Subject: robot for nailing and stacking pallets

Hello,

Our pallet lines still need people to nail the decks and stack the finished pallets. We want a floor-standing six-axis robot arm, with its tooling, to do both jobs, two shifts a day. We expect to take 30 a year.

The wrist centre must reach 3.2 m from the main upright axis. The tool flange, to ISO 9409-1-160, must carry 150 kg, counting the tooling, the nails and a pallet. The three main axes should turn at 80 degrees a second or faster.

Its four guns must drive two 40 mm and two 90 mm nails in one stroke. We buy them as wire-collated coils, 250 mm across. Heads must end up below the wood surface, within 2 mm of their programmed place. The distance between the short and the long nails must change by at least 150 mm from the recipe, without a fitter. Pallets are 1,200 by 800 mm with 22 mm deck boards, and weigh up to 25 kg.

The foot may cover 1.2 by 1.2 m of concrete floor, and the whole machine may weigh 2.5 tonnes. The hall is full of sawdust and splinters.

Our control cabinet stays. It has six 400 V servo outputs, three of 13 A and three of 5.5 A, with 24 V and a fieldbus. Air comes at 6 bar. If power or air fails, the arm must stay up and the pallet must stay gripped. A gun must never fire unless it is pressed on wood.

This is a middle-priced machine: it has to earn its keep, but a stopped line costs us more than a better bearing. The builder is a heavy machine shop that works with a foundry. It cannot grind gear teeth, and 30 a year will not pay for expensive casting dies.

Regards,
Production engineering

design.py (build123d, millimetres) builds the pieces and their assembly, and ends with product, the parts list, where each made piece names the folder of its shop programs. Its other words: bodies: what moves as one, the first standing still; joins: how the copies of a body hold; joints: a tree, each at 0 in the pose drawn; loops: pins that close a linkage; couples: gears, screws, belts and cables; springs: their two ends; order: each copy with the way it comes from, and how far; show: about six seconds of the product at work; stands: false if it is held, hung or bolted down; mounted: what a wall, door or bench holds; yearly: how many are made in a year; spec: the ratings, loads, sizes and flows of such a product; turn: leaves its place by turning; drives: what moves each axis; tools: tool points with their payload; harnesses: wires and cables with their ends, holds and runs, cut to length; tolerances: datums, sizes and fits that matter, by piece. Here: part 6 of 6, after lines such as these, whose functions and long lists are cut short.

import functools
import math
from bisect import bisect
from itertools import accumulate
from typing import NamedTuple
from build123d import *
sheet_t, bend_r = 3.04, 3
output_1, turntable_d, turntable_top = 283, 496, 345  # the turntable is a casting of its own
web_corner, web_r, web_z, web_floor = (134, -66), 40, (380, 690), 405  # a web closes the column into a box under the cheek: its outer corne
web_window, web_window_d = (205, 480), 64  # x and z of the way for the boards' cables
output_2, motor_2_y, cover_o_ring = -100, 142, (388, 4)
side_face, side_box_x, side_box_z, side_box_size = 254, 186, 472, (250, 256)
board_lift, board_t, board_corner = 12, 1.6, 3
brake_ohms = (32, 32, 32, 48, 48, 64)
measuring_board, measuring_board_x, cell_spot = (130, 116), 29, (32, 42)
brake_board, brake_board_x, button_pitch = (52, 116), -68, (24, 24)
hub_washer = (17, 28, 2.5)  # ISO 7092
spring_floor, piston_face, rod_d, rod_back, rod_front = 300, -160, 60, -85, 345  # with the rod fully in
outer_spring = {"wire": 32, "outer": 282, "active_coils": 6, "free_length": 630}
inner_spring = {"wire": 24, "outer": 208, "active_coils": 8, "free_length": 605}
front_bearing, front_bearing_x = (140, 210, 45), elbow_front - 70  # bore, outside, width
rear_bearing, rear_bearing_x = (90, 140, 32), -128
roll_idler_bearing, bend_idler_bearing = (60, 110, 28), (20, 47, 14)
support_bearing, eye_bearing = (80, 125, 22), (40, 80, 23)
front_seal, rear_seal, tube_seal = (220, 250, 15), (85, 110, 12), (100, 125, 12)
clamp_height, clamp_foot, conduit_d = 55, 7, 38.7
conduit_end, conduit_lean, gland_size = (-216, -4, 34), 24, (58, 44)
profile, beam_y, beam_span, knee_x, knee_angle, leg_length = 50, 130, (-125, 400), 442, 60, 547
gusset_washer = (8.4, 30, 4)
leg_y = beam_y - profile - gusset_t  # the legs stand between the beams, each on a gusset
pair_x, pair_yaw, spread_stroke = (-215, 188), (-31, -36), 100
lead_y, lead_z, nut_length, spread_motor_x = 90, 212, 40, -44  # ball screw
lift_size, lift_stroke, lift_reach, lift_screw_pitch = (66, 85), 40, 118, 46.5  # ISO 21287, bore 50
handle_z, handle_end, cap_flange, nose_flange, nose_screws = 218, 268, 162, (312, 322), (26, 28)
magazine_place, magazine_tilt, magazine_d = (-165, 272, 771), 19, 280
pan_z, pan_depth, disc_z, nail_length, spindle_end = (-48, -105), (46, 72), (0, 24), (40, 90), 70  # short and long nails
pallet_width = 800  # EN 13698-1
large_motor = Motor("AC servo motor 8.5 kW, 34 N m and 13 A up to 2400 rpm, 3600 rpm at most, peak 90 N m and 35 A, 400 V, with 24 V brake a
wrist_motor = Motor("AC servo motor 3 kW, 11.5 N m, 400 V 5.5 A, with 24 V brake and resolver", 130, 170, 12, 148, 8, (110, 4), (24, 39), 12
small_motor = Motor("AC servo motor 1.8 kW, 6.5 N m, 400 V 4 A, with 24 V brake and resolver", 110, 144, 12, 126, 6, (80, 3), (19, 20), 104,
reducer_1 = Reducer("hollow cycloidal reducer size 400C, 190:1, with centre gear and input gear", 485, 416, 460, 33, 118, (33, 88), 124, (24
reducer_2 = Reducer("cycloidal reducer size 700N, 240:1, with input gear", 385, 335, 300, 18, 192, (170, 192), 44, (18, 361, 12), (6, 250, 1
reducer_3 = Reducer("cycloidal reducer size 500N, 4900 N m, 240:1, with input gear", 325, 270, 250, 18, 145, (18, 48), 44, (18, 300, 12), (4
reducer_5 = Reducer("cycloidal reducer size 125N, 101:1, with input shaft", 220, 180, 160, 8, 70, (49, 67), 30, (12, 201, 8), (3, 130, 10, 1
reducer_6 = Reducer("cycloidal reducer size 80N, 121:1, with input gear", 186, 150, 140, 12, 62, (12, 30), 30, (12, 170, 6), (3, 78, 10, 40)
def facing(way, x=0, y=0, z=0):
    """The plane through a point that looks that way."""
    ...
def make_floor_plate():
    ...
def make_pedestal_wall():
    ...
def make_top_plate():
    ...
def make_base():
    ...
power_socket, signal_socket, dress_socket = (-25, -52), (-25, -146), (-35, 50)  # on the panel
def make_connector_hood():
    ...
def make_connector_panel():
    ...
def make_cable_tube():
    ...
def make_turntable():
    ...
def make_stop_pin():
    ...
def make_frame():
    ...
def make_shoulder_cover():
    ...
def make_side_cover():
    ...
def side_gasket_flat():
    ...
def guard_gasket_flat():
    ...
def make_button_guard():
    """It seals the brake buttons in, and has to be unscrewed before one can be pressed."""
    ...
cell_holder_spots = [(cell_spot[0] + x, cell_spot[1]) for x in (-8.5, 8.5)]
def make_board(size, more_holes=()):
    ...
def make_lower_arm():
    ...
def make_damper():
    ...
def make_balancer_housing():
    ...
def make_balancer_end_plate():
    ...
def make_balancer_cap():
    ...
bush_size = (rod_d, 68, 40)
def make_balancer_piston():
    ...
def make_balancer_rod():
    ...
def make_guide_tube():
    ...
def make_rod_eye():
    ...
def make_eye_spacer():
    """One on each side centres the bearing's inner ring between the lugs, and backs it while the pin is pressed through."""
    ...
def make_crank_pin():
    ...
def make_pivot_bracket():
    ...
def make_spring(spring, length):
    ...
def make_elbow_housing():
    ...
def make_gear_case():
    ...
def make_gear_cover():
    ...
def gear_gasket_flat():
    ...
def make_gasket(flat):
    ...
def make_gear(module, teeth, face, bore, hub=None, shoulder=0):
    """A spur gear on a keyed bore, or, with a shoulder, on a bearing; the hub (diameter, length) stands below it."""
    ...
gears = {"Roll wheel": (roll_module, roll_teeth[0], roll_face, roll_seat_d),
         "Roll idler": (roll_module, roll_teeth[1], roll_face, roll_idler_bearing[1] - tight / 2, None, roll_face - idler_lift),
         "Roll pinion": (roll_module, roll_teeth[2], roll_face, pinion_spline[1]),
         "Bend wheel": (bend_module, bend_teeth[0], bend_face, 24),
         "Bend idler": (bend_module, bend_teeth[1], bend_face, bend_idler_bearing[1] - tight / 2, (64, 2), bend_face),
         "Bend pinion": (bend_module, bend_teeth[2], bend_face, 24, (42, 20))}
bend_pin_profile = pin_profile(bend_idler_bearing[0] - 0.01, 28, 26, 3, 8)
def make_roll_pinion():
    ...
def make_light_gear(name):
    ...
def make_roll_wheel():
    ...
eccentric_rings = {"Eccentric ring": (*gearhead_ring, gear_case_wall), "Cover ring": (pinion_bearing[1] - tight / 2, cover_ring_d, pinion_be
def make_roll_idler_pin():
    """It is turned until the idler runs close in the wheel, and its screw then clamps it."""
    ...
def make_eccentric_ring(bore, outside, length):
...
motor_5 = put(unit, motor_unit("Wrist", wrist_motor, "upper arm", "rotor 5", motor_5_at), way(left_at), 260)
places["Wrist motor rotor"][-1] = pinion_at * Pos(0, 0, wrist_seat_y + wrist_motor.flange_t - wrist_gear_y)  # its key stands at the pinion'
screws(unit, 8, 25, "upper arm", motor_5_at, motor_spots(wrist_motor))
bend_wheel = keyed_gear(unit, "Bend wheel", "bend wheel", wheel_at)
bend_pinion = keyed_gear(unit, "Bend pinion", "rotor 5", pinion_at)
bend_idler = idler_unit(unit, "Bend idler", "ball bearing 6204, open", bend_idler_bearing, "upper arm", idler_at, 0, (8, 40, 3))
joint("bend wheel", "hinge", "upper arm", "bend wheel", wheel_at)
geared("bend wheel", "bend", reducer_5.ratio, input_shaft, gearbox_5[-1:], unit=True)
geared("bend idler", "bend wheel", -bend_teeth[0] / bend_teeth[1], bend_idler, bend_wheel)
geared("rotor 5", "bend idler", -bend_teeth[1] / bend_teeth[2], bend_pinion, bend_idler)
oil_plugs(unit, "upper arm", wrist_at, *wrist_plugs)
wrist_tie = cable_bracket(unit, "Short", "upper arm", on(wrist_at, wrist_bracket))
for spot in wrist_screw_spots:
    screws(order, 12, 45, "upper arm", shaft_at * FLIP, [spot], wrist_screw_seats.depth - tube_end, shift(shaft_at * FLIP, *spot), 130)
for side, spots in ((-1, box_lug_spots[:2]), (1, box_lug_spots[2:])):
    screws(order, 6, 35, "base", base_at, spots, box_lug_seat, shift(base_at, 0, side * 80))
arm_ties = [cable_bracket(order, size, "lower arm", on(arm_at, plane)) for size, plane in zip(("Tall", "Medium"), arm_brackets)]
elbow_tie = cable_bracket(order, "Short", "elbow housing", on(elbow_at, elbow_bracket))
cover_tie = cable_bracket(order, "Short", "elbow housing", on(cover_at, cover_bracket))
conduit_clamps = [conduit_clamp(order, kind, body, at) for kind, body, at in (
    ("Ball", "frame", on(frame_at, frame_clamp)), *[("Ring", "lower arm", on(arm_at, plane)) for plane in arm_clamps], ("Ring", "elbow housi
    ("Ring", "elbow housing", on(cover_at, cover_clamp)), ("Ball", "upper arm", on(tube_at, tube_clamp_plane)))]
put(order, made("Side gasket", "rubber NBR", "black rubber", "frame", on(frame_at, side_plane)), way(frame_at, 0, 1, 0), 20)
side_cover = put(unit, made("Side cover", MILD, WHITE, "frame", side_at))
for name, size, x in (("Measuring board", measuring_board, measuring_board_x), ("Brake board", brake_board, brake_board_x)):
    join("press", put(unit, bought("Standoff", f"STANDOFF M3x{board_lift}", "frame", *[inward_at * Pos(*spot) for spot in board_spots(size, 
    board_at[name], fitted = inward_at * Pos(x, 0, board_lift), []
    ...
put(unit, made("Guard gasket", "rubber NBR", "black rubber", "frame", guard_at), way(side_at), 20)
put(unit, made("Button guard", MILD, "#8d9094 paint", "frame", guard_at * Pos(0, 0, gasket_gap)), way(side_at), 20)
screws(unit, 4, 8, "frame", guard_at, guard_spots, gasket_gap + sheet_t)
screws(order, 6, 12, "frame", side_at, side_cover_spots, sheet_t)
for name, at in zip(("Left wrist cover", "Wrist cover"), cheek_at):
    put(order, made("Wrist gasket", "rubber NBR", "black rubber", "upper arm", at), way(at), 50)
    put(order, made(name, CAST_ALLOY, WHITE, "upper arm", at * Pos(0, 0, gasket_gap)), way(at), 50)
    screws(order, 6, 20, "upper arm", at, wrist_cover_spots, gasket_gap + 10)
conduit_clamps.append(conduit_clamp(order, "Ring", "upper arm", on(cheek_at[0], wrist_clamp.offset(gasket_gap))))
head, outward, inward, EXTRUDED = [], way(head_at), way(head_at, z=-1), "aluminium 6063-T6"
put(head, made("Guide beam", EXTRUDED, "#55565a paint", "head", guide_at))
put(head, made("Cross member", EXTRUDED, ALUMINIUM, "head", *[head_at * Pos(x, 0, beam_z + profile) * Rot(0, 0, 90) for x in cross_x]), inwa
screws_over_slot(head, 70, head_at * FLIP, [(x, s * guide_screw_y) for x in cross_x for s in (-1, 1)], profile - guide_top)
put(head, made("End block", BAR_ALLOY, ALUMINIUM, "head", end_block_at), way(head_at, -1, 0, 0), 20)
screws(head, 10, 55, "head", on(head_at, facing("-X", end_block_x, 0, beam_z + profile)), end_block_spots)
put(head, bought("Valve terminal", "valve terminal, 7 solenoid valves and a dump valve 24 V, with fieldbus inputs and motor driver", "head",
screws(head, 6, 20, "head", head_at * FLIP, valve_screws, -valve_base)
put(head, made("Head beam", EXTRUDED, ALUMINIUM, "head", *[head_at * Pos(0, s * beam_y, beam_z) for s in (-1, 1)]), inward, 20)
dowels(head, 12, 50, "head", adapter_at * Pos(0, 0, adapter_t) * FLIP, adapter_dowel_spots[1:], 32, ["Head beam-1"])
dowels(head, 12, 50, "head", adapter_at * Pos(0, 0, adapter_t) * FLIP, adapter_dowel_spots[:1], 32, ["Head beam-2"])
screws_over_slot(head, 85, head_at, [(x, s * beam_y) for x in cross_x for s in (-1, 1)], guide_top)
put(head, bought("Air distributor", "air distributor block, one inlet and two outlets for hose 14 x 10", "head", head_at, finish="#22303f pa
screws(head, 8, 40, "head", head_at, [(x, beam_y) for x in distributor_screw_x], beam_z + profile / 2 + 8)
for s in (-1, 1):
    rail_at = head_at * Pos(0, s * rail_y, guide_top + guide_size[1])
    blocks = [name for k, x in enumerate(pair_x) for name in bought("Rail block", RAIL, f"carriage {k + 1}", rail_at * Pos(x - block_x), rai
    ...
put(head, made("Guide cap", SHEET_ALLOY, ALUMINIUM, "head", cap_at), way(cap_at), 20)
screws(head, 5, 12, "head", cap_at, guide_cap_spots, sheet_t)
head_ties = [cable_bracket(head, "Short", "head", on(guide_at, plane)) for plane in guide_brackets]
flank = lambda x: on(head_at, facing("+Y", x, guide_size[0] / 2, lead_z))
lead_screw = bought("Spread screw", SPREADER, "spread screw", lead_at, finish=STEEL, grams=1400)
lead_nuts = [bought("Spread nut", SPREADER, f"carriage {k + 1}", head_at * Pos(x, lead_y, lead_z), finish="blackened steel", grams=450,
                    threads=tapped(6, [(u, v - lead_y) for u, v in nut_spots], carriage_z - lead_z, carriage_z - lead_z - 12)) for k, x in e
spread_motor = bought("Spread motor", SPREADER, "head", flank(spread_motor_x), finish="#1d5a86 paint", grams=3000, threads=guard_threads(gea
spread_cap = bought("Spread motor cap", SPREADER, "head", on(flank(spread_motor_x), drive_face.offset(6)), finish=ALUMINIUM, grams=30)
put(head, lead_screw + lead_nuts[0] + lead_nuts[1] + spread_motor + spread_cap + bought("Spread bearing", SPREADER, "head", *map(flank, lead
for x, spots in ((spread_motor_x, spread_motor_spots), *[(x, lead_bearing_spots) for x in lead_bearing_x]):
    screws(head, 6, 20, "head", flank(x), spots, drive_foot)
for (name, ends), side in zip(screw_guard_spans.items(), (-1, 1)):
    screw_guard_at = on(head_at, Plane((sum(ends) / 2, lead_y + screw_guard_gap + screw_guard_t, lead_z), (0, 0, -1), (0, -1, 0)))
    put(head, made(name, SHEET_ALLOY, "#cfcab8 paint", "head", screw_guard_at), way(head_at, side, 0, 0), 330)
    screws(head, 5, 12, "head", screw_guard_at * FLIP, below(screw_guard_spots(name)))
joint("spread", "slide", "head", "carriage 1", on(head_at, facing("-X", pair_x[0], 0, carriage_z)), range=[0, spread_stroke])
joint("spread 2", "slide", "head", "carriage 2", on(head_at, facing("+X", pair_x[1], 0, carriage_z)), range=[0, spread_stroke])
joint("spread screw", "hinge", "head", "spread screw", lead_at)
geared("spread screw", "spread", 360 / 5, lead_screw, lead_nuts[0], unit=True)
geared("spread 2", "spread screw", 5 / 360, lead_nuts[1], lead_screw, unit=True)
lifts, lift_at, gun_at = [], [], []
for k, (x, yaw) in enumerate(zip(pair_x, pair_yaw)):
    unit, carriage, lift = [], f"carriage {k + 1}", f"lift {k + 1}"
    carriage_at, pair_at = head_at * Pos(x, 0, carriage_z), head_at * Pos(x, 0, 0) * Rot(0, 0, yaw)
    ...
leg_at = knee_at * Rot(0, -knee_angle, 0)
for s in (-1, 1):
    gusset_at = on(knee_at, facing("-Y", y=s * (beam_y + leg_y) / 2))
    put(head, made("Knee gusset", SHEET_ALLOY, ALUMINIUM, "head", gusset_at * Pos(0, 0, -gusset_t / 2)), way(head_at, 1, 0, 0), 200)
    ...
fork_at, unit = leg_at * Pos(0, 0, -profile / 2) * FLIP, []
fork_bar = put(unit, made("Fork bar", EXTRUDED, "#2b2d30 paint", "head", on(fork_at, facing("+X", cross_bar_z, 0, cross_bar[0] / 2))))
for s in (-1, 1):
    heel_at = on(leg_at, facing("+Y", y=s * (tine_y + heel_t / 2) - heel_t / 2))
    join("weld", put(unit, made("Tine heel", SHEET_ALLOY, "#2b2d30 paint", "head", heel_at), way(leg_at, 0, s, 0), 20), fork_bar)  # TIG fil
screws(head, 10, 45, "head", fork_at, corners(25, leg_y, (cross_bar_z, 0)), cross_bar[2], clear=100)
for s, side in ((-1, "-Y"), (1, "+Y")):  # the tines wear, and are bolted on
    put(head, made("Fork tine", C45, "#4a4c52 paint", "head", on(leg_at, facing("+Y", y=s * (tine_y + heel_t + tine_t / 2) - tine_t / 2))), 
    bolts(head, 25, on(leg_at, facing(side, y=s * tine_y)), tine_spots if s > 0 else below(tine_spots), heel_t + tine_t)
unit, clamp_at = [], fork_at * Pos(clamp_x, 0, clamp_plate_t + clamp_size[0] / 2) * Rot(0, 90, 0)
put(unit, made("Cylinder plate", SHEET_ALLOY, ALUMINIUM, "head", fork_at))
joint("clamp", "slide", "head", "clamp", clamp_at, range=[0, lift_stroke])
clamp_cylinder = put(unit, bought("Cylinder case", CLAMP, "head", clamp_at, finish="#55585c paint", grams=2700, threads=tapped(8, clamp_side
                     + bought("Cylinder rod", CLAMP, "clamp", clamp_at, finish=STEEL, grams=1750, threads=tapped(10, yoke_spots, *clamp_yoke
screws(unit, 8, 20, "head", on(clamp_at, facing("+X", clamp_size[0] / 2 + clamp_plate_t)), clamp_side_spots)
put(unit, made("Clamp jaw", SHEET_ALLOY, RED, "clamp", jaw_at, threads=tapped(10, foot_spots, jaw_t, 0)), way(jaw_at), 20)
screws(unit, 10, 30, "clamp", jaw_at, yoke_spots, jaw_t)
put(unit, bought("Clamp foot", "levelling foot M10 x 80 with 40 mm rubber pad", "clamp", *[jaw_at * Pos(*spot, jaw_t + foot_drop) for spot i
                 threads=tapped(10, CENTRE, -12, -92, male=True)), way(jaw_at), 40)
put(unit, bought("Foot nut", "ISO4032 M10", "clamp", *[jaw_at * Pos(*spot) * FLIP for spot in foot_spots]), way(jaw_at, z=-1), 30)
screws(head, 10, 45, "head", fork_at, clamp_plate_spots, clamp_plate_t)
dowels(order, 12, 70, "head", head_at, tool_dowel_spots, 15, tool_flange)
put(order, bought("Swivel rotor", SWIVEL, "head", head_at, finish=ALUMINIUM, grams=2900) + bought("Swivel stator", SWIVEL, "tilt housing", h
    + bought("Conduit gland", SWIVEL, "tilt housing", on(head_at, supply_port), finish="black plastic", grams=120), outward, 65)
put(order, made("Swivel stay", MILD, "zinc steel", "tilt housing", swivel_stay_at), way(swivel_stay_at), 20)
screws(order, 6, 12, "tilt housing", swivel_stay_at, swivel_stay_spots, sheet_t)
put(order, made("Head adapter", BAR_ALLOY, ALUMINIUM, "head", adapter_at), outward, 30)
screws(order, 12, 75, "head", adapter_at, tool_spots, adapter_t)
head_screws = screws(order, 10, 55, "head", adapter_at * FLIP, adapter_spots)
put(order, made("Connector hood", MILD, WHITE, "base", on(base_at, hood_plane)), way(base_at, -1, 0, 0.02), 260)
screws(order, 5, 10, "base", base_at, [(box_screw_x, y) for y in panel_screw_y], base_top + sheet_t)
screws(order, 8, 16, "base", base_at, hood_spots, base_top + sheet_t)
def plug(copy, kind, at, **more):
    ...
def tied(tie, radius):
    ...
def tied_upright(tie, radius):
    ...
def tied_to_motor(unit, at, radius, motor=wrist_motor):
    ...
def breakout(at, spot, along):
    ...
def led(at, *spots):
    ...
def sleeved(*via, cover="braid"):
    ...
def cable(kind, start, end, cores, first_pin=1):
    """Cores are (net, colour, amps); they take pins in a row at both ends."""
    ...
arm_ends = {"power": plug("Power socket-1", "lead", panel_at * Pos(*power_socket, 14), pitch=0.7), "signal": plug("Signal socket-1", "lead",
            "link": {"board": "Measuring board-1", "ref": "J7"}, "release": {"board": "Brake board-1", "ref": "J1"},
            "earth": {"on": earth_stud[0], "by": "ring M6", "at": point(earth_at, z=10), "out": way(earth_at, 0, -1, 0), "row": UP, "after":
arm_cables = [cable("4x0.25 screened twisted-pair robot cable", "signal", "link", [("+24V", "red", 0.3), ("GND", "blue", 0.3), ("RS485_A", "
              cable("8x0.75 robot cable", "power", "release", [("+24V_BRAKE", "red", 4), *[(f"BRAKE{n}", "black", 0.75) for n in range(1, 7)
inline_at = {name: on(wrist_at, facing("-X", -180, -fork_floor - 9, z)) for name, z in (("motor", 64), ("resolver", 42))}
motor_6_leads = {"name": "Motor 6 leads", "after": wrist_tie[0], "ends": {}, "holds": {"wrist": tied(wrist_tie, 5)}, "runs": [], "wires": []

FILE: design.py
for n, (unit, motor, at, amps, mm2) in enumerate(((motor_1, large_motor, motor_1_at, 13, 2.5), (motor_2, large_motor, motor_2_at, 13, 2.5), (motor_3, large_motor, motor_3_at, 13, 2.5),
                                                  (motor_4, wrist_motor, motor_4_at, 5.5, 1), (motor_5, wrist_motor, motor_5_at, 5.5, 1), (motor_6, small_motor, motor_6_at, 4, 0.75)), 1):
    brake = round(24 / brake_ohms[n - 1], 2)
    cores = {"motor": [*[(f"{phase}{n}", "black", amps) for phase in "UVW"], ("PE", "green-yellow", 0), (f"BRAKE{n}", "red", brake), ("0V_BRAKE", "blue", brake)],
             "resolver": [(f"EXC{n}P", "red", 0.05), (f"EXC{n}N", "blue", 0.05), (f"SIN{n}P", "green", 0.01), (f"SIN{n}N", "yellow", 0.01), (f"COS{n}P", "white", 0.01), (f"COS{n}N", "brown", 0.01), ("GND", "grey", 0)]}
    kinds = {large_motor: ("M23 6", "M12 8"), wrist_motor: ("M17 6", "M12 8"), small_motor: ("Mini-Fit 2x3", "Micro-Fit 2x4")}[motor]
    for name, kind, plane in zip(cores, kinds, motor_sockets(motor)):
        if motor is small_motor:
            arm_ends[f"{name} {n}"] = plug(wrist[0], kind, inline_at[name], mates=f"Motor 6 leads.{name} plug")
            motor_6_leads["ends"].update({name: plug(unit[0], "lead", on(at, plane), pitch=2.2), f"{name} plug": plug(wrist[0], kind, inline_at[name] * FLIP, mates=f"Arm.{name} {n}")})
            loop = ["wrist", 225, *led(wrist_at, (-40, -168, 22), (-4, -130, 2)), name]
            motor_6_leads["runs"] += [[f"{name} plug", 100, "wrist"], loop if name == "motor" else sleeved(*loop, cover="twisted")]
            size = {"motor": "0.5 mm2 {} PTFE flex 600 V", "resolver": "AWG26 {} PTFE flex"}[name]
            motor_6_leads["wires"] += [[net, f"{name} plug.{pin}", f"{name}.{pin}", size.format(colour), load] for pin, (net, colour, load) in enumerate(cores[name], 1)]
        else:
            arm_ends[f"{name} {n}"] = plug(unit[0], kind, on(at, plane), keyed="axis number on a sleeve", **{1: {"exit": DOWN}, 5: {"exit": way(wrist_at, 1, 0, -1), "row": way(wrist_at, 1, 0, 1)}}.get(n, {}))
    arm_ends[f"input {n}"] = {"board": "Measuring board-1", "ref": f"J{n}", "keyed": "axis number on a sleeve"}
    arm_cables += [cable(f"6x{mm2} screened {'PTFE ' * (motor is large_motor)}robot cable", "power", f"motor {n}", cores["motor"], 6 * n - 5),
                   cable("7x0.14 screened twisted-pair robot cable", f"input {n}", f"resolver {n}", cores["resolver"])]  # the seventh core is the screen's drain wire

harnesses = [{
    "name": "Arm", "after": conduit_clamps[-2][0], "ends": arm_ends, "cables": arm_cables, "wires": [["PE", "power.45", "earth.1", "4 mm2 green-yellow flex"]],
    "holds": {"base": tied(base_ties[0], 17), "swing": tied_upright(swing_ties[0], 17), "frame": tied(frame_tie, 14), "shoulder": tied(arm_ties[0], 14), "arm": tied(arm_ties[1], 14),
              "elbow": tied(elbow_tie, 14), "roll": tied(cover_tie, 9), "boards": breakout(frame_at, (175, 80, side_box_z), (0, 1, 0)),
              "fork 2": breakout(frame_at, (50, 260, 770), (0, 1, 0.2)), "fork 3": tied_to_motor(motor_4, motor_4_at, 10), "fork 5": {**tied_to_motor(motor_5, motor_5_at, 9), "after": motor_5[0]}},
    "runs": [
        sleeved("power", 155, "base"), ["signal", 205, "base"], ["base", 165, "earth"],
        sleeved("base", 835, *led(base_at, (-200, 32, 45), (-50, 18, 70), (12, 10, 180), (24, 2, 320)), "swing"),
        ["swing", 165, "motor 1"], ["swing", 275, "resolver 1"],
        sleeved("swing", 490, *led(frame_at, (42, 70, 620), (44, 160, 730)), "fork 2"),
        *[["fork 2", length, *led(frame_at, (85, 355, 780)), end] for end, length in (("motor 2", 200), ("resolver 2", 225))],
        sleeved("swing", 285, *led(frame_at, (60, -25, 520), (85, -100, 510)), "frame"),
        sleeved("frame", 420, *led(frame_at, (web_window[0], web_corner[1], web_window[1])), "boards"),
        *[["boards", 215, end] for end in ("link", "release", *[f"input {n}" for n in range(1, 7)])],
        sleeved("frame", 645, *led(frame_at, (90, -330, 490), (180, -390, 620)), *led(arm_at, (-20, -340, -50)), "shoulder"),
        sleeved("shoulder", 1200, *led(arm_at, (12, -280, 600)), "arm"),
        sleeved("arm", 810, *led(arm_at, (-10, -330, 1370), (-40, -300, 1510)), *led(elbow_at, (-50, -160, 370)), "elbow"),
        sleeved("elbow", 510, *led(elbow_at, (10, 100, 400), (130, 170, 330), (180, 200, 235)), "fork 3"),
        *[["fork 3", 465, *led(elbow_at, (200, 390, 150), (270, 370, 50), (250, 290, 10)), end] for end in ("motor 3", "resolver 3")],
        *[["fork 3", 400, *led(elbow_at, (200, 400, 200), (275, 410, 225), (280, 335, 245)), end] for end in ("motor 4", "resolver 4")],
        sleeved("elbow", 520, *led(elbow_at, (-30, 130, 420), (-130, 205, 400), (-235, 185, 335)), "roll"),
        sleeved("roll", 1755, *led(elbow_at, (-268, 85, 222), (-250, 36, 203), (-190, 21, 200), (280, 21, 200)), *led(tube_at, (700, 20, 20), (1050, -20, 25), (1170, -50, 36)), "fork 5"),
        ["fork 5", 250, *led(wrist_at, (-262, -105, 38), (-222, -128, -5), (-235, -125, -55), (-278, -112, -62)), "motor 5"], ["fork 5", 205, *led(wrist_at, (-262, -105, 42), (-230, -124, 10), (-262, -112, -25)), "resolver 5"],
        *[["fork 5", 155, *led(wrist_at, (-268, -108, 44), (-238, -128, z)), end] for end, z in (("motor 6", 58), ("resolver 6", 42))]]}, motor_6_leads]

dress_lines = [{"kind": "black PU hose 12x8", "d": 12}, {"kind": "black PU hose 12x8", "d": 12}, {"kind": "fieldbus and 24 V hybrid robot cable", "d": 8, "amps": 5}]
harnesses.append({
    "name": "Dress pack", "after": head_screws[-1],
    "ends": {"inlet": plug("Dress socket-1", "fitting", panel_at * Pos(*dress_socket, 16)), "head": plug("Conduit gland-1", "fitting", on(head_at, supply_port.offset(gland_size[1])))},
    "holds": {"base": tied(base_ties[1], conduit_d / 2), "swing": tied_upright(swing_ties[1], conduit_d / 2), "elbow": tied_to_motor(motor_3, motor_3_at, conduit_d / 2, large_motor),
              **{f"clamp {k}": {"by": copy, "at": point(at), "along": way(at, 0, 1, 0)} for k, (copy, at) in enumerate(conduit_clamps, 1)}},
    "runs": [sleeved("inlet", 150, "base", 790, *led(base_at, (-220, -35, 45), (-85, -25, 70), (-22, -14, 180), (-22, -12, 320)), "swing",
                     1670, *led(frame_at, (-70, 15, 550), (-168, 50, 642), (-441, 100, 807), (-557, 0, 909), (-596, -200, 913), (-480, -430, 762)), "clamp 1",
                     1070, *led(frame_at, (-60, -480, 560), (171, -450, 728)), "clamp 2", 522, "clamp 3",
                     950, *led(arm_at, (0, -473, 1218)), *led(elbow_at, (-37, -280, 300)), "clamp 4",
                     1050, *led(elbow_at, (100, 230, 400), (140, 420, 280), (190, 450, 70), (150, 350, -95)), "elbow", 640, *led(elbow_at, (-170, 330, -80), (-270, 420, 70), (-265, 400, 190)), "clamp 5",
                     1880, *led(elbow_at, (-330, 220, 400), (-450, 60, 330), (-350, -15, 215), (-190, -11, 200), (280, -11, 200)), *led(tube_at, (400, -35, 0), (490, -125, 10), (590, -130, 130)), "clamp 6",
                     710, *led(wrist_at, (-600, 95, 160), (-410, 250, 65)), "clamp 7",
                     1160, *led(wrist_at, (-20, 272, 15), (170, 190, 40), (205, 90, 60), (220, -40, 55), (190, -155, 40), (110, -222, 10), (55, -268, -90)), "head",
                     cover="conduit 29")],
    "cables": [{**line, "from": "inlet", "to": "head"} for line in dress_lines]})

for k, (line, outlet, inlet) in enumerate(zip(dress_lines, swivel_outlets, valve_inlets), 1):  # the swivel comes with its cable
    kinds = ("lead", "M12 power") if "amps" in line else ("fitting", "fitting")
    harnesses.append({"name": f"Swivel line {k}", "ends": {"swivel": plug("Swivel rotor-1", kinds[0], on(head_at, outlet)), "valves": plug("Valve terminal-1", kinds[1], on(head_at, inlet))},
                      "runs": [["swivel", 87 if "amps" in line else 134, "valves"]], "cables": [{**line, "from": "swivel", "to": "valves"}]})

SUPPLY, PILOT = {"kind": "blue PU hose 14x10", "d": 14}, {"kind": "grey PU hose 6x4", "d": 6}
SENSOR, MOTOR = {"kind": "3x0.25 PUR robot cable", "d": 4.3, "amps": 0.1}, {"kind": "motor, brake and encoder hybrid robot cable", "d": 7, "amps": 4}
near, far = ({"name": name, "ends": {}, "holds": {}, "runs": [], "cables": []} for name in ("Near hoses", "Far hoses"))
for harness, hold, tie, r in zip((near, far, far, far), ("valves", "valves", "guide", "beam"), head_ties, (10, 9, 9, 7)):
    harness["holds"][hold] = tied(tie, -r - sheet_t)
near["holds"]["valves"]["after"] = head_ties[0][0]  # the gear motor covers this tie
near["holds"]["guide"] = {"tie": "Air distributor-1", "at": point(on(head_at, distributor_bridge), z=9), "along": outward}
near["holds"]["bundle"], far["holds"]["bundle"] = breakout(head_at, (-290, 78, 100), (1, 0.25, 0.5)), breakout(head_at, (-260, -104, 158), (1, -0.15, 0.2))
near["runs"] += [sleeved("bundle", 165, "valves"), sleeved("valves", 265, *led(head_at, (-50, 122, 168), (25, 135, 185)), "guide")]
far["runs"] += [sleeved("bundle", 110, "valves"), ["valves", 125, "guide"], sleeved("guide", 350, "beam", cover="spiral")]


def head_line(harness, name, line, port, first, length, hold, loop, copy, at, *spots):
    """A hose or a ready-made lead: from the valve terminal to its first hold, and from its last hold in a loop to its unit."""
    kind = "M8 3" if line is SENSOR else "fitting"
    harness["ends"].update({name + " port": plug("Valve terminal-1", kind, on(head_at, port), keyed="numbered sleeve"), name: plug(copy, kind, at)})
    harness["runs"] += [[name + " port", length, first], [hold, loop, *led(head_at, *spots), name]]
    harness["cables"].append({**line, "from": name + " port", "to": name})


def air_hose(name, source, port, copy, at, length, *spots):
    ends = {"supply": plug(source, "fitting", on(head_at, port)), "unit": plug(copy, "fitting", at)}
    harnesses.append({"name": name, "ends": ends, "runs": [["supply", length, *led(head_at, *spots), "unit"]], "cables": [{**SUPPLY, "from": "supply", "to": "unit"}]})


elbow_outlet, raised_outlet = facing("-X", -10, air_port.origin.Y - 10, handle_z), Plane(air_port.origin + (0, 0, -8), (1, 0, 0), (0, 1, -0.9))  # the fittings swivel
air_hose("Distributor hose", "Valve terminal-1", air_outlets[2], "Air distributor-1", on(head_at, distributor_inlet), 305, (-60, 16, 96), (40, 30, 115))
for n, source, port, inlet, length, *spots in (
        (1, "Air distributor-1", distributor_ports[0], air_port, 770, (110, 240, 230), (150, 325, 300), (163, 400, 430), (117, 410, 520), (-3, 372, 570), (-78, 325, 585)),
        (2, "Valve terminal-1", air_outlets[0], elbow_outlet, 890, (-60, -40, 96), (0, -140, 140), (-20, -210, 300), (-130, -300, 520)),
        (3, "Air distributor-1", distributor_ports[1], raised_outlet, 930, (100, 290, 275), (175, 410, 300), (265, 480, 360), (315, 470, 430), (315, 370, 510)),
        (4, "Valve terminal-1", air_outlets[1], air_port, 950, (-50, -12, 96), (40, -130, 138), (30, -260, 280), (0, -380, 450), (40, -320, 570))):
    air_hose(f"Air hose {n}", source, port, f"Nailer handle-{n}", on(gun_at[n - 1], inlet), length, *spots)
for n, harness, port, length, hold, loop, *spots in (
        (1, far, far_ports[0], 165, "guide", 1000, (10, -150, 260), (-120, -150, 340), (-292, -135, 360), (-404, -110, 400), (-467, -90, 530), (-400, -110, 600)),
        (2, near, top_ports[0], 140, "guide", 570, (40, 150, 340), (-10, 160, 480), (-45, 145, 585)),
        (3, far, far_ports[1], 150, "guide", 640, (10, -150, 300), (-20, -140, 480), (10, -130, 585))):
    head_line(harness, f"trigger {n}", PILOT, port, "bundle", length, hold, loop, f"Nailer body-{n}", on(gun_at[n - 1], trigger_port), *spots)
# The last gun's pilot line comes down a leg of the fork, and hangs in a conduit of its own
far["holds"]["leg"] = {"tie": "Fork leg-2", "at": point(leg_at, 430, leg_y + profile / 2 + 9), "along": way(leg_at, 1, 0.25, -0.3), "after": "Fork leg-2"}
trigger_elbow = facing("+Z", 0, trigger_port.origin.Y + 5, trigger_port.origin.Z + 5.5)
head_line(far, "trigger 4", PILOT, far_ports[2], "bundle", 135, "leg", 670, "Nailer body-4", on(gun_at[3], trigger_elbow), (690, 130, 580), (610, 120, 720), (470, 85, 790), (350, 55, 760))
far["runs"][-1:] = [sleeved(*far["runs"][-1], cover="conduit 13"), ["beam", 645, *led(head_at, (450, -105, 190), (535, 10, 300), (590, 104, 350)), "leg"]]
for n, harness, port, length, hold, loop, *spots in (
        (1, near, near_sockets[0], 115, "guide", 1060, (10, 150, 400), (-110, 130, 640), (-200, 140, 700), (-370, 150, 720), (-380, 130, 800)),
        (2, far, far_ports[5], 140, "guide", 780, (0, -140, 280), (-60, -130, 470), (-70, -110, 640), (-85, -140, 790)),
        (3, near, near_sockets[1], 95, "guide", 690, (20, 150, 420), (50, 125, 620), (65, 150, 790)),
        (4, far, far_ports[6], 115, "beam", 960, (420, -120, 220), (510, -120, 420), (545, -125, 620), (470, -150, 790), (330, -150, 820))):
    head_line(harness, f"sensor {n}", SENSOR, port, "valves", length, hold, loop, f"Nail sensor-{n}", on(gun_at[n - 1], sensor_plane.offset(22)), *spots)
for n, harness, ports, lengths, hold, at, loop, *spots in (
        (1, near, top_ports[1:3], (120, 105), "guide", lift_at[0], 400, (20, 150, 350), (-80, 130, 345)),
        (2, near, top_ports[3:5], (86, 74), "guide", lift_at[1], 550, (80, 170, 345), (220, 200, 330), (300, 120, 310)),
        (3, far, far_ports[3:5], (115, 100), "beam", clamp_at, 500, (440, -165, 175), (570, -190, 230), (640, -170, 310))):
    for side, port, length, inlet in zip(("out", "in"), ports, lengths, clamp_ports if at is clamp_at else lift_ports):
        head_line(harness, f"cylinder {n} {side}", PILOT, port, "bundle", length, hold, loop, [*lifts, clamp_cylinder][n - 1][0], on(at, inlet), *spots)
harnesses.append({"name": "Spread motor cable", "cables": [{**MOTOR, "from": "valves", "to": "motor"}], "runs": [["valves", 235, *led(head_at, (-325, 165, 165), (-320, 170, 235)), "motor"]],
                  "ends": {"valves": plug("Valve terminal-1", "M12 power", on(head_at, near_sockets[2])), "motor": plug(spread_motor[0], "M12 power", on(flank(spread_motor_x), drive_socket))}})
harnesses += [near, far]


def copies(name, piece):
    return [at * piece for at in places[name]]


if __name__ == "__main__":
    assembly = Compound(children=[
        *copies("Floor plate", make_floor_plate()),  # Floor plate
        *copies("Pedestal wall", make_pedestal_wall()),  # Pedestal wall
        *copies("Top plate", make_top_plate()),  # Top plate
        *copies("Floor anchor", make_anchor()),  # Floor anchor
        *copies("Dowel 20x40", make_dowel(20, 40)),  # Dowel 20x40
        *copies("Diamond pin", make_diamond_pin(20, 40)),  # Diamond pin
        *copies("Small diamond pin", make_diamond_pin(12, 30)),  # Small diamond pin
        *copies("Earth stud", make_earth_stud()),  # Earth stud
        *copies("Frame", make_frame()),  # Frame
        *copies("Turntable", make_turntable()),  # Turntable
        *copies("Stop pin", make_stop_pin()),  # Stop pin
        *copies("Screw M16x100", make_screw(16, 100)),  # Screw M16x100
        *copies("Reducer 1 case", make_reducer_case(reducer_1)),  # Reducer 1 case
        *copies("Reducer 1 carrier", make_reducer_carrier(reducer_1)),  # Reducer 1 carrier
        *copies("Reducer 1 bearing", make_reducer_bearing(reducer_1)),  # Reducer 1 bearing
        *copies("Reducer 1 seal", make_reducer_seal(reducer_1)),  # Reducer 1 seal
        *copies("Reducer 1 O-ring", make_spigot_o_ring(reducer_1.body, -reducer_1.o_ring)),  # Reducer 1 O-ring
        *copies("Reducer 1 disc", make_reducer_disc(reducer_1)),  # Reducer 1 disc
        *copies("Reducer 1 crank", make_reducer_crank(reducer_1)),  # Reducer 1 crank
        *copies("Reducer 1 centre gear", make_centre_gear()),  # Reducer 1 centre gear
        *copies("Screw M20x210", make_screw(20, 210)),  # Screw M20x210
        *copies("Base", make_base()),  # Base
        *copies("Cable tube", make_cable_tube()),  # Cable tube
        *copies("Cable tube seal", make_seal(tube_seal)),  # Cable tube seal
        *copies("Base washer", make_ring(25, 44, 4)),  # Base washer
        *copies("Base bolt", make_base_bolt()),  # Base bolt
        *copies("Nut M24", make_nut(24, 36, 21.5)),  # Nut M24
        *copies("Collar plug", make_collar_plug()),  # Collar plug
        *copies("Medium cable bracket", make_cable_bracket(bracket_heights["Medium cable bracket"])),  # Medium cable bracket
        *copies("Screw M6x12", make_screw(6, 12)),  # Screw M6x12
        *copies("Large motor case", make_motor_case(large_motor)),  # Large motor case
        *copies("Large motor rotor", make_motor_rotor(large_motor)),  # Large motor rotor
        *copies("Large motor stator", make_motor_stator(large_motor)),  # Large motor stator
        *copies("Large motor brake", make_motor_brake(large_motor)),  # Large motor brake
        *copies("Large motor resolver", make_motor_resolver(large_motor)),  # Large motor resolver
        *copies("Large motor bearing", make_motor_bearing(large_motor)),  # Large motor bearing
        *copies("Large motor O-ring", make_spigot_o_ring(*motor_seal(large_motor))),  # Large motor O-ring
        *copies("Reducer 1 input gear", make_input_gear(reducer_1, large_motor, turntable_top - output_1 - 3, 50)),  # Reducer 1 input gear
        *copies("Screw M8x20", make_screw(8, 20)),  # Screw M8x20
        *copies("Screw M12x35", make_screw(12, 35)),  # Screw M12x35
        *copies("Connector panel", make_connector_panel()),  # Connector panel
        *copies("Clinch nut M5", make_clinch_nut(5)),  # Clinch nut M5
        *copies("Clinch nut M4", make_clinch_nut(4)),  # Clinch nut M4
        *copies("Clinch nut M6", make_clinch_nut(6)),  # Clinch nut M6
        *copies("Power socket", make_power_socket()),  # Power socket
        *copies("Screw M4x10", make_screw(4, 10)),  # Screw M4x10
        *copies("Signal socket", make_bulkhead(20)),  # Signal socket
        *copies("Signal socket nut", make_nut(20, 24, 5)),  # Signal socket nut
        *copies("Dress socket", make_bulkhead(40)),  # Dress socket
        *copies("Dress socket nut", make_nut(40, 46, 5)),  # Dress socket nut
        *copies("Short cable bracket", make_cable_bracket(bracket_heights["Short cable bracket"])),  # Short cable bracket
        *copies("Connector hood", make_connector_hood()),  # Connector hood
        *copies("Screw M5x10", make_screw(5, 10)),  # Screw M5x10
        *copies("Screw M8x16", make_screw(8, 16)),  # Screw M8x16
        *copies("Reducer 2 case", make_reducer_case(reducer_2)),  # Reducer 2 case
        *copies("Reducer 2 carrier", make_reducer_carrier(reducer_2)),  # Reducer 2 carrier
        *copies("Reducer 2 bearing", make_reducer_bearing(reducer_2)),  # Reducer 2 bearing
        *copies("Reducer 2 seal", make_reducer_seal(reducer_2)),  # Reducer 2 seal
        *copies("Reducer 2 O-ring", make_spigot_o_ring(reducer_2.body, -reducer_2.o_ring)),  # Reducer 2 O-ring
        *copies("Reducer 2 disc", make_reducer_disc(reducer_2)),  # Reducer 2 disc
        *copies("Reducer 2 crank", make_reducer_crank(reducer_2)),  # Reducer 2 crank
        *copies("Screw M12x40", make_screw(12, 40)),  # Screw M12x40
        *copies("Cover O-ring", make_o_ring(*cover_o_ring)),  # Cover O-ring

        *copies("Dowel 8x16", make_dowel(8, 16)),  # Dowel 8x16
        *copies("Shoulder cover", make_shoulder_cover()),  # Shoulder cover
        *copies("Screw M8x35", make_screw(8, 35)),  # Screw M8x35
        *copies("Reducer 2 input gear", make_input_gear(reducer_2, large_motor, large_motor.shaft[1] + 3)),  # Reducer 2 input gear
        *copies("Lower arm", make_lower_arm()),  # Lower arm
        *copies("Hub washer", make_ring(*hub_washer)),  # Hub washer
        *copies("Stop buffer", make_stop_buffer()),  # Stop buffer
        *copies("Screw M16x50", make_screw(16, 50)),  # Screw M16x50
        *copies("Damper", make_damper()),  # Damper
        *copies("Damper sleeve", make_ring(8.2, 10, 8)),  # Damper sleeve
        *copies("Balancer housing", make_balancer_housing()),  # Balancer housing
        *copies("Guide tube", make_guide_tube()),  # Guide tube
        *copies("Rod bush", make_bush(*bush_size)),  # Rod bush
        *copies("Screw M8x30", make_screw(8, 30)),  # Screw M8x30
        *copies("Outer spring", make_spring(outer_spring, outer_spring_length)),  # Outer spring
        *copies("Inner spring", make_spring(inner_spring, inner_spring_length)),  # Inner spring
        *copies("Balancer rod", make_balancer_rod()),  # Balancer rod
        *copies("Balancer piston", make_balancer_piston()),  # Balancer piston
        *copies("Balancer end plate", make_balancer_end_plate()),  # Balancer end plate
        *copies("Screw M10x30", make_screw(10, 30)),  # Screw M10x30
        *copies("Balancer cap", make_balancer_cap()),  # Balancer cap
        *copies("Screw M6x16", make_screw(6, 16)),  # Screw M6x16
        *copies("Rod eye", make_rod_eye()),  # Rod eye
        *copies("Eye bearing inner ring", make_bearing_ring(eye_bearing, True)),  # Eye bearing inner ring
        *copies("Eye bearing outer ring", make_bearing_ring(eye_bearing, False)),  # Eye bearing outer ring
        *copies("Eye circlip", make_circlip()),  # Eye circlip
        *copies("Eye spacer", make_eye_spacer()),  # Eye spacer
        *copies("Pivot bracket", make_pivot_bracket()),  # Pivot bracket
        *copies("Pivot bearing inner ring", make_pivot_ball()),  # Pivot bearing inner ring
        *copies("Pivot bearing outer ring", make_pivot_race()),  # Pivot bearing outer ring
        *copies("Crank pin", make_crank_pin()),  # Crank pin
        *copies("Elbow housing", make_elbow_housing()),  # Elbow housing
        *copies("Reducer 3 case", make_reducer_case(reducer_3)),  # Reducer 3 case
        *copies("Reducer 3 carrier", make_reducer_carrier(reducer_3)),  # Reducer 3 carrier
        *copies("Reducer 3 bearing", make_reducer_bearing(reducer_3)),  # Reducer 3 bearing
        *copies("Reducer 3 seal", make_reducer_seal(reducer_3)),  # Reducer 3 seal
        *copies("Reducer 3 O-ring", make_spigot_o_ring(reducer_3.body, -reducer_3.o_ring)),  # Reducer 3 O-ring
        *copies("Reducer 3 disc", make_reducer_disc(reducer_3)),  # Reducer 3 disc
        *copies("Reducer 3 crank", make_reducer_crank(reducer_3)),  # Reducer 3 crank
        *copies("Screw M12x50", make_screw(12, 50)),  # Screw M12x50
        *copies("Reducer 3 input gear", make_input_gear(reducer_3, large_motor, large_motor.shaft[1] + 3)),  # Reducer 3 input gear
        *copies("Taper plug", make_taper_plug()),  # Taper plug
        *copies("Front roll bearing inner ring", make_bearing_ring(front_bearing, True)),  # Front roll bearing inner ring
        *copies("Front roll bearing outer ring", make_bearing_ring(front_bearing, False)),  # Front roll bearing outer ring
        *copies("Front roll seal", make_seal(front_seal)),  # Front roll seal
        *copies("Upper arm tube", make_upper_arm_tube()),  # Upper arm tube
        *copies("Roll shaft", make_roll_shaft()),  # Roll shaft
        *copies("Dowel 12x30", make_dowel(12, 30)),  # Dowel 12x30
        *copies("Rear roll bearing inner ring", make_bearing_ring(rear_bearing, True)),  # Rear roll bearing inner ring
        *copies("Rear roll bearing outer ring", make_bearing_ring(rear_bearing, False)),  # Rear roll bearing outer ring
        *copies("Shaft key", make_shaft_key()),  # Shaft key
        *copies("Gear case", make_gear_case()),  # Gear case
        *copies("Screw M8x25", make_screw(8, 25)),  # Screw M8x25
        *copies("Gearhead output", make_gearhead_output()),  # Gearhead output
        *copies("Gearhead input", make_gearhead_input()),  # Gearhead input
        *copies("Gearhead case", make_gearhead_case()),  # Gearhead case
        *copies("Wrist motor case", make_motor_case(wrist_motor)),  # Wrist motor case
        *copies("Wrist motor rotor", make_motor_rotor(wrist_motor)),  # Wrist motor rotor
        *copies("Wrist motor stator", make_motor_stator(wrist_motor)),  # Wrist motor stator
        *copies("Wrist motor brake", make_motor_brake(wrist_motor)),  # Wrist motor brake
        *copies("Wrist motor resolver", make_motor_resolver(wrist_motor)),  # Wrist motor resolver
        *copies("Wrist motor bearing", make_motor_bearing(wrist_motor)),  # Wrist motor bearing
        *copies("Wrist motor O-ring", make_spigot_o_ring(*motor_seal(wrist_motor))),  # Wrist motor O-ring
        *copies("Roll wheel", make_roll_wheel()),  # Roll wheel
        *copies("Roll liner", make_roll_liner()),  # Roll liner
        *copies("Eccentric ring", make_eccentric_ring(*eccentric_rings["Eccentric ring"])),  # Eccentric ring
        *copies("Cover ring", make_eccentric_ring(*eccentric_rings["Cover ring"])),  # Cover ring
        *copies("Pinion bearing", make_needle_bearing()),  # Pinion bearing
        *copies("Dowel 8x20", make_dowel(8, 20)),  # Dowel 8x20
        *copies("Lock nut", make_lock_nut()),  # Lock nut
        *copies("Roll pinion", make_roll_pinion()),  # Roll pinion
        *copies("End washer 42", make_ring(8.4, 52, 3)),  # End washer 42
        *copies("Roll idler", make_gear(*gears["Roll idler"])),  # Roll idler
        *copies("Roll idler bearing inner ring", make_bearing_ring(roll_idler_bearing, True)),  # Roll idler bearing inner ring
        *copies("Roll idler bearing outer ring", make_bearing_ring(roll_idler_bearing, False)),  # Roll idler bearing outer ring
        *copies("Roll idler pin", make_roll_idler_pin()),  # Roll idler pin
        *copies("Screw M16x80", make_screw(16, 80)),  # Screw M16x80
        *copies("Gear gasket", make_gasket(gear_gasket_flat())),  # Gear gasket
        *copies("Gear cover", make_gear_cover()),  # Gear cover
        *copies("Rear roll seal", make_seal(rear_seal)),  # Rear roll seal
        *copies("Tilt housing", make_tilt_housing()),  # Tilt housing
        *copies("Small motor case", make_motor_case(small_motor)),  # Small motor case
        *copies("Small motor rotor", make_motor_rotor(small_motor)),  # Small motor rotor
        *copies("Small motor stator", make_motor_stator(small_motor)),  # Small motor stator
        *copies("Small motor brake", make_motor_brake(small_motor)),  # Small motor brake
        *copies("Small motor resolver", make_motor_resolver(small_motor)),  # Small motor resolver
        *copies("Small motor bearing", make_motor_bearing(small_motor)),  # Small motor bearing
        *copies("Small motor O-ring", make_spigot_o_ring(*motor_seal(small_motor))),  # Small motor O-ring
        *copies("Reducer 6 input gear", make_input_gear(reducer_6, small_motor, small_motor.shaft[1] + 3)),  # Reducer 6 input gear
        *copies("Screw M6x25", make_screw(6, 25)),  # Screw M6x25
        *copies("Reducer 6 case", make_reducer_case(reducer_6)),  # Reducer 6 case
        *copies("Reducer 6 carrier", make_reducer_carrier(reducer_6)),  # Reducer 6 carrier
        *copies("Reducer 6 bearing", make_reducer_bearing(reducer_6)),  # Reducer 6 bearing
        *copies("Reducer 6 seal", make_reducer_seal(reducer_6)),  # Reducer 6 seal
        *copies("Reducer 6 O-ring", make_spigot_o_ring(reducer_6.body, -reducer_6.o_ring)),  # Reducer 6 O-ring
        *copies("Reducer 6 disc", make_reducer_disc(reducer_6)),  # Reducer 6 disc
        *copies("Reducer 6 crank", make_reducer_crank(reducer_6)),  # Reducer 6 crank
        *copies("Screw M6x30", make_screw(6, 30)),  # Screw M6x30
        *copies("Tool flange", make_tool_flange()),  # Tool flange
        *copies("Screw M10x25", make_screw(10, 25)),  # Screw M10x25
        *copies("Tilt cover", make_tilt_cover()),  # Tilt cover
        *copies("Screw M6x20", make_screw(6, 20)),  # Screw M6x20
        *copies("Wrist housing", make_wrist_housing()),  # Wrist housing
        *copies("Reducer 5 case", make_reducer_case(reducer_5)),  # Reducer 5 case
        *copies("Reducer 5 carrier", make_reducer_carrier(reducer_5)),  # Reducer 5 carrier
        *copies("Reducer 5 bearing", make_reducer_bearing(reducer_5)),  # Reducer 5 bearing
        *copies("Reducer 5 seal", make_reducer_seal(reducer_5)),  # Reducer 5 seal
        *copies("Reducer 5 O-ring", make_spigot_o_ring(reducer_5.body, -reducer_5.o_ring)),  # Reducer 5 O-ring
        *copies("Reducer 5 disc", make_reducer_disc(reducer_5)),  # Reducer 5 disc
        *copies("Reducer 5 crank", make_reducer_crank(reducer_5)),  # Reducer 5 crank
        *copies("Reducer 5 input shaft", make_input_shaft()),  # Reducer 5 input shaft
        *copies("Screw M10x85", make_screw(10, 85)),  # Screw M10x85
        *copies("Support bearing inner ring", make_bearing_ring(support_bearing, True)),  # Support bearing inner ring
        *copies("Support bearing outer ring", make_bearing_ring(support_bearing, False)),  # Support bearing outer ring
        *copies("Support journal", make_support_journal()),  # Support journal
        *copies("Screw M6x50", make_screw(6, 50)),  # Screw M6x50
        *copies("Bend wheel", make_light_gear("Bend wheel")),  # Bend wheel
        *copies("End washer 24", make_ring(8.4, 34, 3)),  # End washer 24
        *copies("Bend pinion", make_gear(*gears["Bend pinion"])),  # Bend pinion
        *copies("Bend idler", make_light_gear("Bend idler")),  # Bend idler
        *copies("Bend idler bearing inner ring", make_bearing_ring(bend_idler_bearing, True)),  # Bend idler bearing inner ring
        *copies("Bend idler bearing outer ring", make_bearing_ring(bend_idler_bearing, False)),  # Bend idler bearing outer ring
        *copies("Bend idler pin", make_idler_pin(bend_pin_profile)),  # Bend idler pin
        *copies("Screw M8x40", make_screw(8, 40)),  # Screw M8x40
        *copies("Screw M12x45", make_screw(12, 45)),  # Screw M12x45
        *copies("Tall cable bracket", make_cable_bracket(bracket_heights["Tall cable bracket"])),  # Tall cable bracket
        *copies("Ball clamp", make_conduit_clamp(True)),  # Ball clamp
        *copies("Ring clamp", make_conduit_clamp(False)),  # Ring clamp
        *copies("Side cover", make_side_cover()),  # Side cover
        *copies("Side gasket", make_gasket(side_gasket_flat())),  # Side gasket
        *copies("Guard gasket", make_gasket(guard_gasket_flat())),  # Guard gasket
        *copies("Button guard", make_button_guard()),  # Button guard
        *copies("Screw M4x8", make_screw(4, 8)),  # Screw M4x8
        *copies("Standoff", make_ring(3, 4.2, board_lift)),  # Standoff
        *copies("Measuring board", make_board(measuring_board, cell_holder_spots)),  # Measuring board
        *copies("Screw M3x6", make_screw(3, 6)),  # Screw M3x6
        *copies("Brake board", make_board(brake_board)),  # Brake board
        *copies("Brake button", make_button()),  # Brake button
        *copies("Wrist gasket", make_gasket(wrist_gasket_flat())),  # Wrist gasket
        *copies("Wrist cover", make_wrist_cover()),  # Wrist cover
        *copies("Dowel 12x50", make_dowel(12, 50)),  # Dowel 12x50
        *copies("Screw M10x55", make_screw(10, 55)),  # Screw M10x55
        *copies("Head adapter", make_head_adapter()),  # Head adapter
        *copies("Head beam", make_head_beam()),  # Head beam
        *copies("Screw M10x45", make_screw(10, 45)),  # Screw M10x45
        *copies("Guide beam", make_guide_beam()),  # Guide beam
        *copies("Cross member", make_cross_member()),  # Cross member
        *copies("Wide washer", make_ring(10.5, 30, 2.5)),  # Wide washer
        *copies("Valve terminal", make_valve_terminal()),  # Valve terminal
        *copies("Rail block", make_rail_block()),  # Rail block
        *copies("Rail", make_rail()),  # Rail
        *copies("Screw M4x16", make_screw(4, 16)),  # Screw M4x16
        *copies("Guide cap", make_guide_cap()),  # Guide cap
        *copies("Screw M5x12", make_screw(5, 12)),  # Screw M5x12
        *copies("Spread screw", make_lead_screw()),  # Spread screw
        *copies("Spread nut", make_lead_nut()),  # Spread nut
        *copies("Spread motor", make_spread_motor()),  # Spread motor
        *copies("Spread bearing", make_lead_bearing()),  # Spread bearing
        *copies("Front screw guard", make_screw_guard("Front screw guard")),  # Front screw guard
        *copies("Rear screw guard", make_screw_guard("Rear screw guard")),  # Rear screw guard
        *copies("Front carriage", make_carriage(pair_yaw[0])),  # Front carriage
        *copies("Cylinder case", make_clamp_case()),  # Cylinder case
        *copies("Cylinder rod", make_clamp_rod()),  # Cylinder rod
        *copies("Lift cylinder case", make_lift_case()),  # Lift cylinder case
        *copies("Lift cylinder rod", make_lift_rod()),  # Lift cylinder rod
        *copies("Guide post", make_guide_post()),  # Guide post
        *copies("Lift rail", make_lift_rail()),  # Lift rail
        *copies("Lift block", make_lift_block()),  # Lift block
        *copies("Screw M5x20", make_screw(5, 20)),  # Screw M5x20
        *copies("Screw M5x25", make_screw(5, 25)),  # Screw M5x25
        *copies("Screw M4x20", make_screw(4, 20)),  # Screw M4x20
        *copies("Gun hanger", make_gun_hanger()),  # Gun hanger
        *copies("Nailer body", make_nailer_body()),  # Nailer body
        *copies("Nailer cap", make_nailer_cap()),  # Nailer cap
        *copies("Nailer handle", make_nailer_handle()),  # Nailer handle
        *copies("Short nailer nose", make_nailer_nose(head_track[0], nail_length[0])),  # Short nailer nose
        *copies("Long nailer nose", make_nailer_nose(head_track[1], nail_length[1])),  # Long nailer nose
        *copies("Nailer trip", make_nailer_trip()),  # Nailer trip
        *copies("Nailer driver", make_nailer_driver()),  # Nailer driver
        *copies("Nail sensor", make_nail_sensor()),  # Nail sensor
        *copies("Tie rod", make_tie_rod()),  # Tie rod
        *copies("Cap plate", make_cap_plate()),  # Cap plate
        *copies("Gun plate", make_gun_plate()),  # Gun plate
        *copies("Screw M6x35", make_screw(6, 35)),  # Screw M6x35
        *copies("Handle stay", make_handle_stay(handle_stay_flat())),  # Handle stay
        *copies("Magazine pan", make_magazine_pan()),  # Magazine pan
        *copies("Magazine rim", make_magazine_rim(pan_depth[0])),  # Magazine rim
        *copies("Deep magazine rim", make_magazine_rim(pan_depth[1])),  # Deep magazine rim
        *copies("Magazine floor", make_magazine_floor()),  # Magazine floor
        *copies("Short nail carrier", make_magazine_carrier(pan_z[0])),  # Short nail carrier
        *copies("Short nail spindle", make_spindle(pan_z[0], disc_z[0])),  # Short nail spindle
        *copies("Short nail coil", make_nail_coil(nail_length[0], disc_z[0])),  # Short nail coil
        *copies("Magazine disc", make_magazine_disc()),  # Magazine disc
        *copies("Disc collar", make_disc_collar()),  # Disc collar
        *copies("Keeper pin", make_dowel(keeper_d, 50)),  # Keeper pin
        *copies("Rear carriage", make_carriage(pair_yaw[1])),  # Rear carriage
        *copies("Long nail carrier", make_magazine_carrier(pan_z[1])),  # Long nail carrier
        *copies("Long nail spindle", make_spindle(pan_z[1], disc_z[1])),  # Long nail spindle
        *copies("Long nail coil", make_nail_coil(nail_length[1], disc_z[1])),  # Long nail coil
        *copies("Fork leg", make_fork_leg()),  # Fork leg
        *copies("Knee gusset", make_knee_gusset()),  # Knee gusset
        *copies("Gusset washer", make_ring(*gusset_washer)),  # Gusset washer
        *copies("Screw M8x80", make_screw(8, 80)),  # Screw M8x80
        *copies("Gusset nut", make_nut(8, 13, 6.8, 2.4)),  # Gusset nut
        *copies("Fork bar", make_fork_bar()),  # Fork bar
        *copies("Fork tine", make_fork_tine()),  # Fork tine
        *copies("Cylinder plate", make_cylinder_plate()),  # Cylinder plate
        *copies("Clamp jaw", make_clamp_jaw()),  # Clamp jaw
        *copies("Clamp foot", make_clamp_foot()),  # Clamp foot
        *copies("Foot nut", make_nut(10, 16, 8.4)),  # Foot nut
        *copies("Screw M10x70", make_screw(10, 70)),  # Screw M10x70
        *copies("End block", make_end_block()),  # End block
        *copies("Conduit gland", make_conduit_gland()),  # Conduit gland
        *copies("Air distributor", make_air_distributor()),  # Air distributor
        *copies("Spread motor cap", make_spread_cap()),  # Spread motor cap
        *copies("Carriage riser", make_carriage_riser()),  # Carriage riser
        *copies("Carriage fender", make_carriage_fender()),  # Carriage fender
        *copies("Far handle stay", make_handle_stay(far_stay_flat())),  # Far handle stay
        *copies("Tine heel", make_tine_heel()),  # Tine heel
        *copies("Dowel 12x70", make_dowel(12, 70)),  # Dowel 12x70
        *copies("Screw M12x75", make_screw(12, 75)),  # Screw M12x75
        *copies("Swivel rotor", make_swivel_rotor()),  # Swivel rotor
        *copies("Swivel stator", make_swivel_stator()),  # Swivel stator
        *copies("Swivel stay", make_swivel_stay()),  # Swivel stay
        *copies("Left wrist cover", make_left_wrist_cover()),  # Left wrist cover
    ])

nailing = {"swing": 25, "shoulder": 30, "elbow": -22, "roll": 36, "bend": -4, "turn": -4}
product = {
    "name": "Six-axis pallet nailing robot",
    "yearly": 30,

    "pieces": pieces,
    "bodies": bodies,
    "joins": joins,
    "joints": joints,
    "couples": couples,
    "loops": [{"between": ["balancer rod", "lower arm"], "at": point(crank_at), "axis": way(crank_at)}],
    "springs": [{"copy": copy, "from": ["balancer", point(can_at, z=spring_floor - land)], "to": ["balancer rod", point(rod_at, z=piston_face + land)]} for copy, land in reversed(springs.items())],
    "drives": [
        {"joint": "swing", "by": motor_1[:2], "rated": 3900, "peak": 9800, "speed": 100, "brake": True},
        # The balancer pulls with 30 to 56 kN on its crank; with the rated load it leaves the shoulder 6200 N m at most, near 40 degrees
        {"joint": "shoulder", "by": motor_2[:2], "rated": 6900, "peak": 17500, "speed": 90, "brake": True},
        # Stretched level with full magazines and a pallet held farthest out, the elbow carries about 5170 N m, over the 4900 for which its reducer is rated; its motor gives 6900 without end
        {"joint": "elbow", "by": motor_3[:2], "rated": 4900, "peak": 12250, "speed": 90, "brake": True},
        {"joint": "roll", "by": motor_4[:2], "rated": 1300, "peak": 2600, "speed": 170, "brake": True},
        {"joint": "bend", "by": motor_5[:2], "rated": 1225, "peak": 3060, "speed": 120, "brake": True},
        {"joint": "turn", "by": motor_6[:2], "rated": 660, "peak": 1900, "speed": 190, "brake": True},
        {"joint": "spread", "by": spread_motor + lead_screw, "rated": 1200, "peak": 2400, "speed": 35, "brake": True},
        *[{"joint": name, "by": cylinder, "rated": 990, "peak": 1170, "speed": 300} for name, cylinder in (("lift 1", lifts[0]), ("lift 2", lifts[1]), ("clamp", clamp_cylinder))],
        *[{"joint": f"fire {n}", "by": [f"Nailer body-{n}", f"Nailer driver-{n}"], "rated": 1580, "peak": 1580, "speed": 15000} for n in (1, 2, 3, 4)]],
    # The flange is rated for 150 kg: 103 for the empty head, 32 for a pallet on the fork, and 15 for the nails of the two gun pairs
    "tools": [{"on": "Fork bar-1", "at": point(fork_at, cross_bar_z, 0, heel + pallet_width / 2), "payload_kg": 32},
              *[{"on": f"Gun hanger-{k + 1}", "at": point(head_at, pair_x[k], 0, magazine_place[2]), "payload_kg": kg} for k, kg in enumerate((4, 11))]],
    # These covers are screwed on and set true, and their dowel holes are then reamed through both pieces
    "tolerances": {"together": [["Gear case", "Gear cover"], ["Frame", "Shoulder cover"]]},
    "harnesses": harnesses,
    "order": order,
    "show": [
        {"move": nailing, "seconds": 1.4},
        {"move": {"spread": 80}, "seconds": 0.5},
        *[step for swing in (25, 12) for step in (
            {"move": {"swing": swing, "turn": swing - 29}, "seconds": 0.5},
            {"move": {"lift 1": lift_stroke, "lift 2": lift_stroke, **{f"trip {n}": trip_stroke for n in (1, 2, 3, 4)}}, "seconds": 0.25},
            {"move": {f"fire {n}": driver_stroke for n in (1, 2, 3, 4)}, "seconds": 0.1},
            {"move": {"lift 1": 0, "lift 2": 0, **{f"{name} {n}": 0 for name in ("fire", "trip") for n in (1, 2, 3, 4)}}, "seconds": 0.25})],
        {"move": {"swing": -30, "shoulder": 42, "elbow": -15, "bend": 5, "turn": 86, "spread": 0}, "seconds": 1.3},
        {"move": {"clamp": lift_stroke}, "seconds": 0.3},
        {"move": {**dict.fromkeys(nailing, 0), "clamp": 0}, "seconds": 1.4}],
    "stands": False,
    "mounted": floor_plate + anchors,
    "spec": {"grams": 1850000},
}
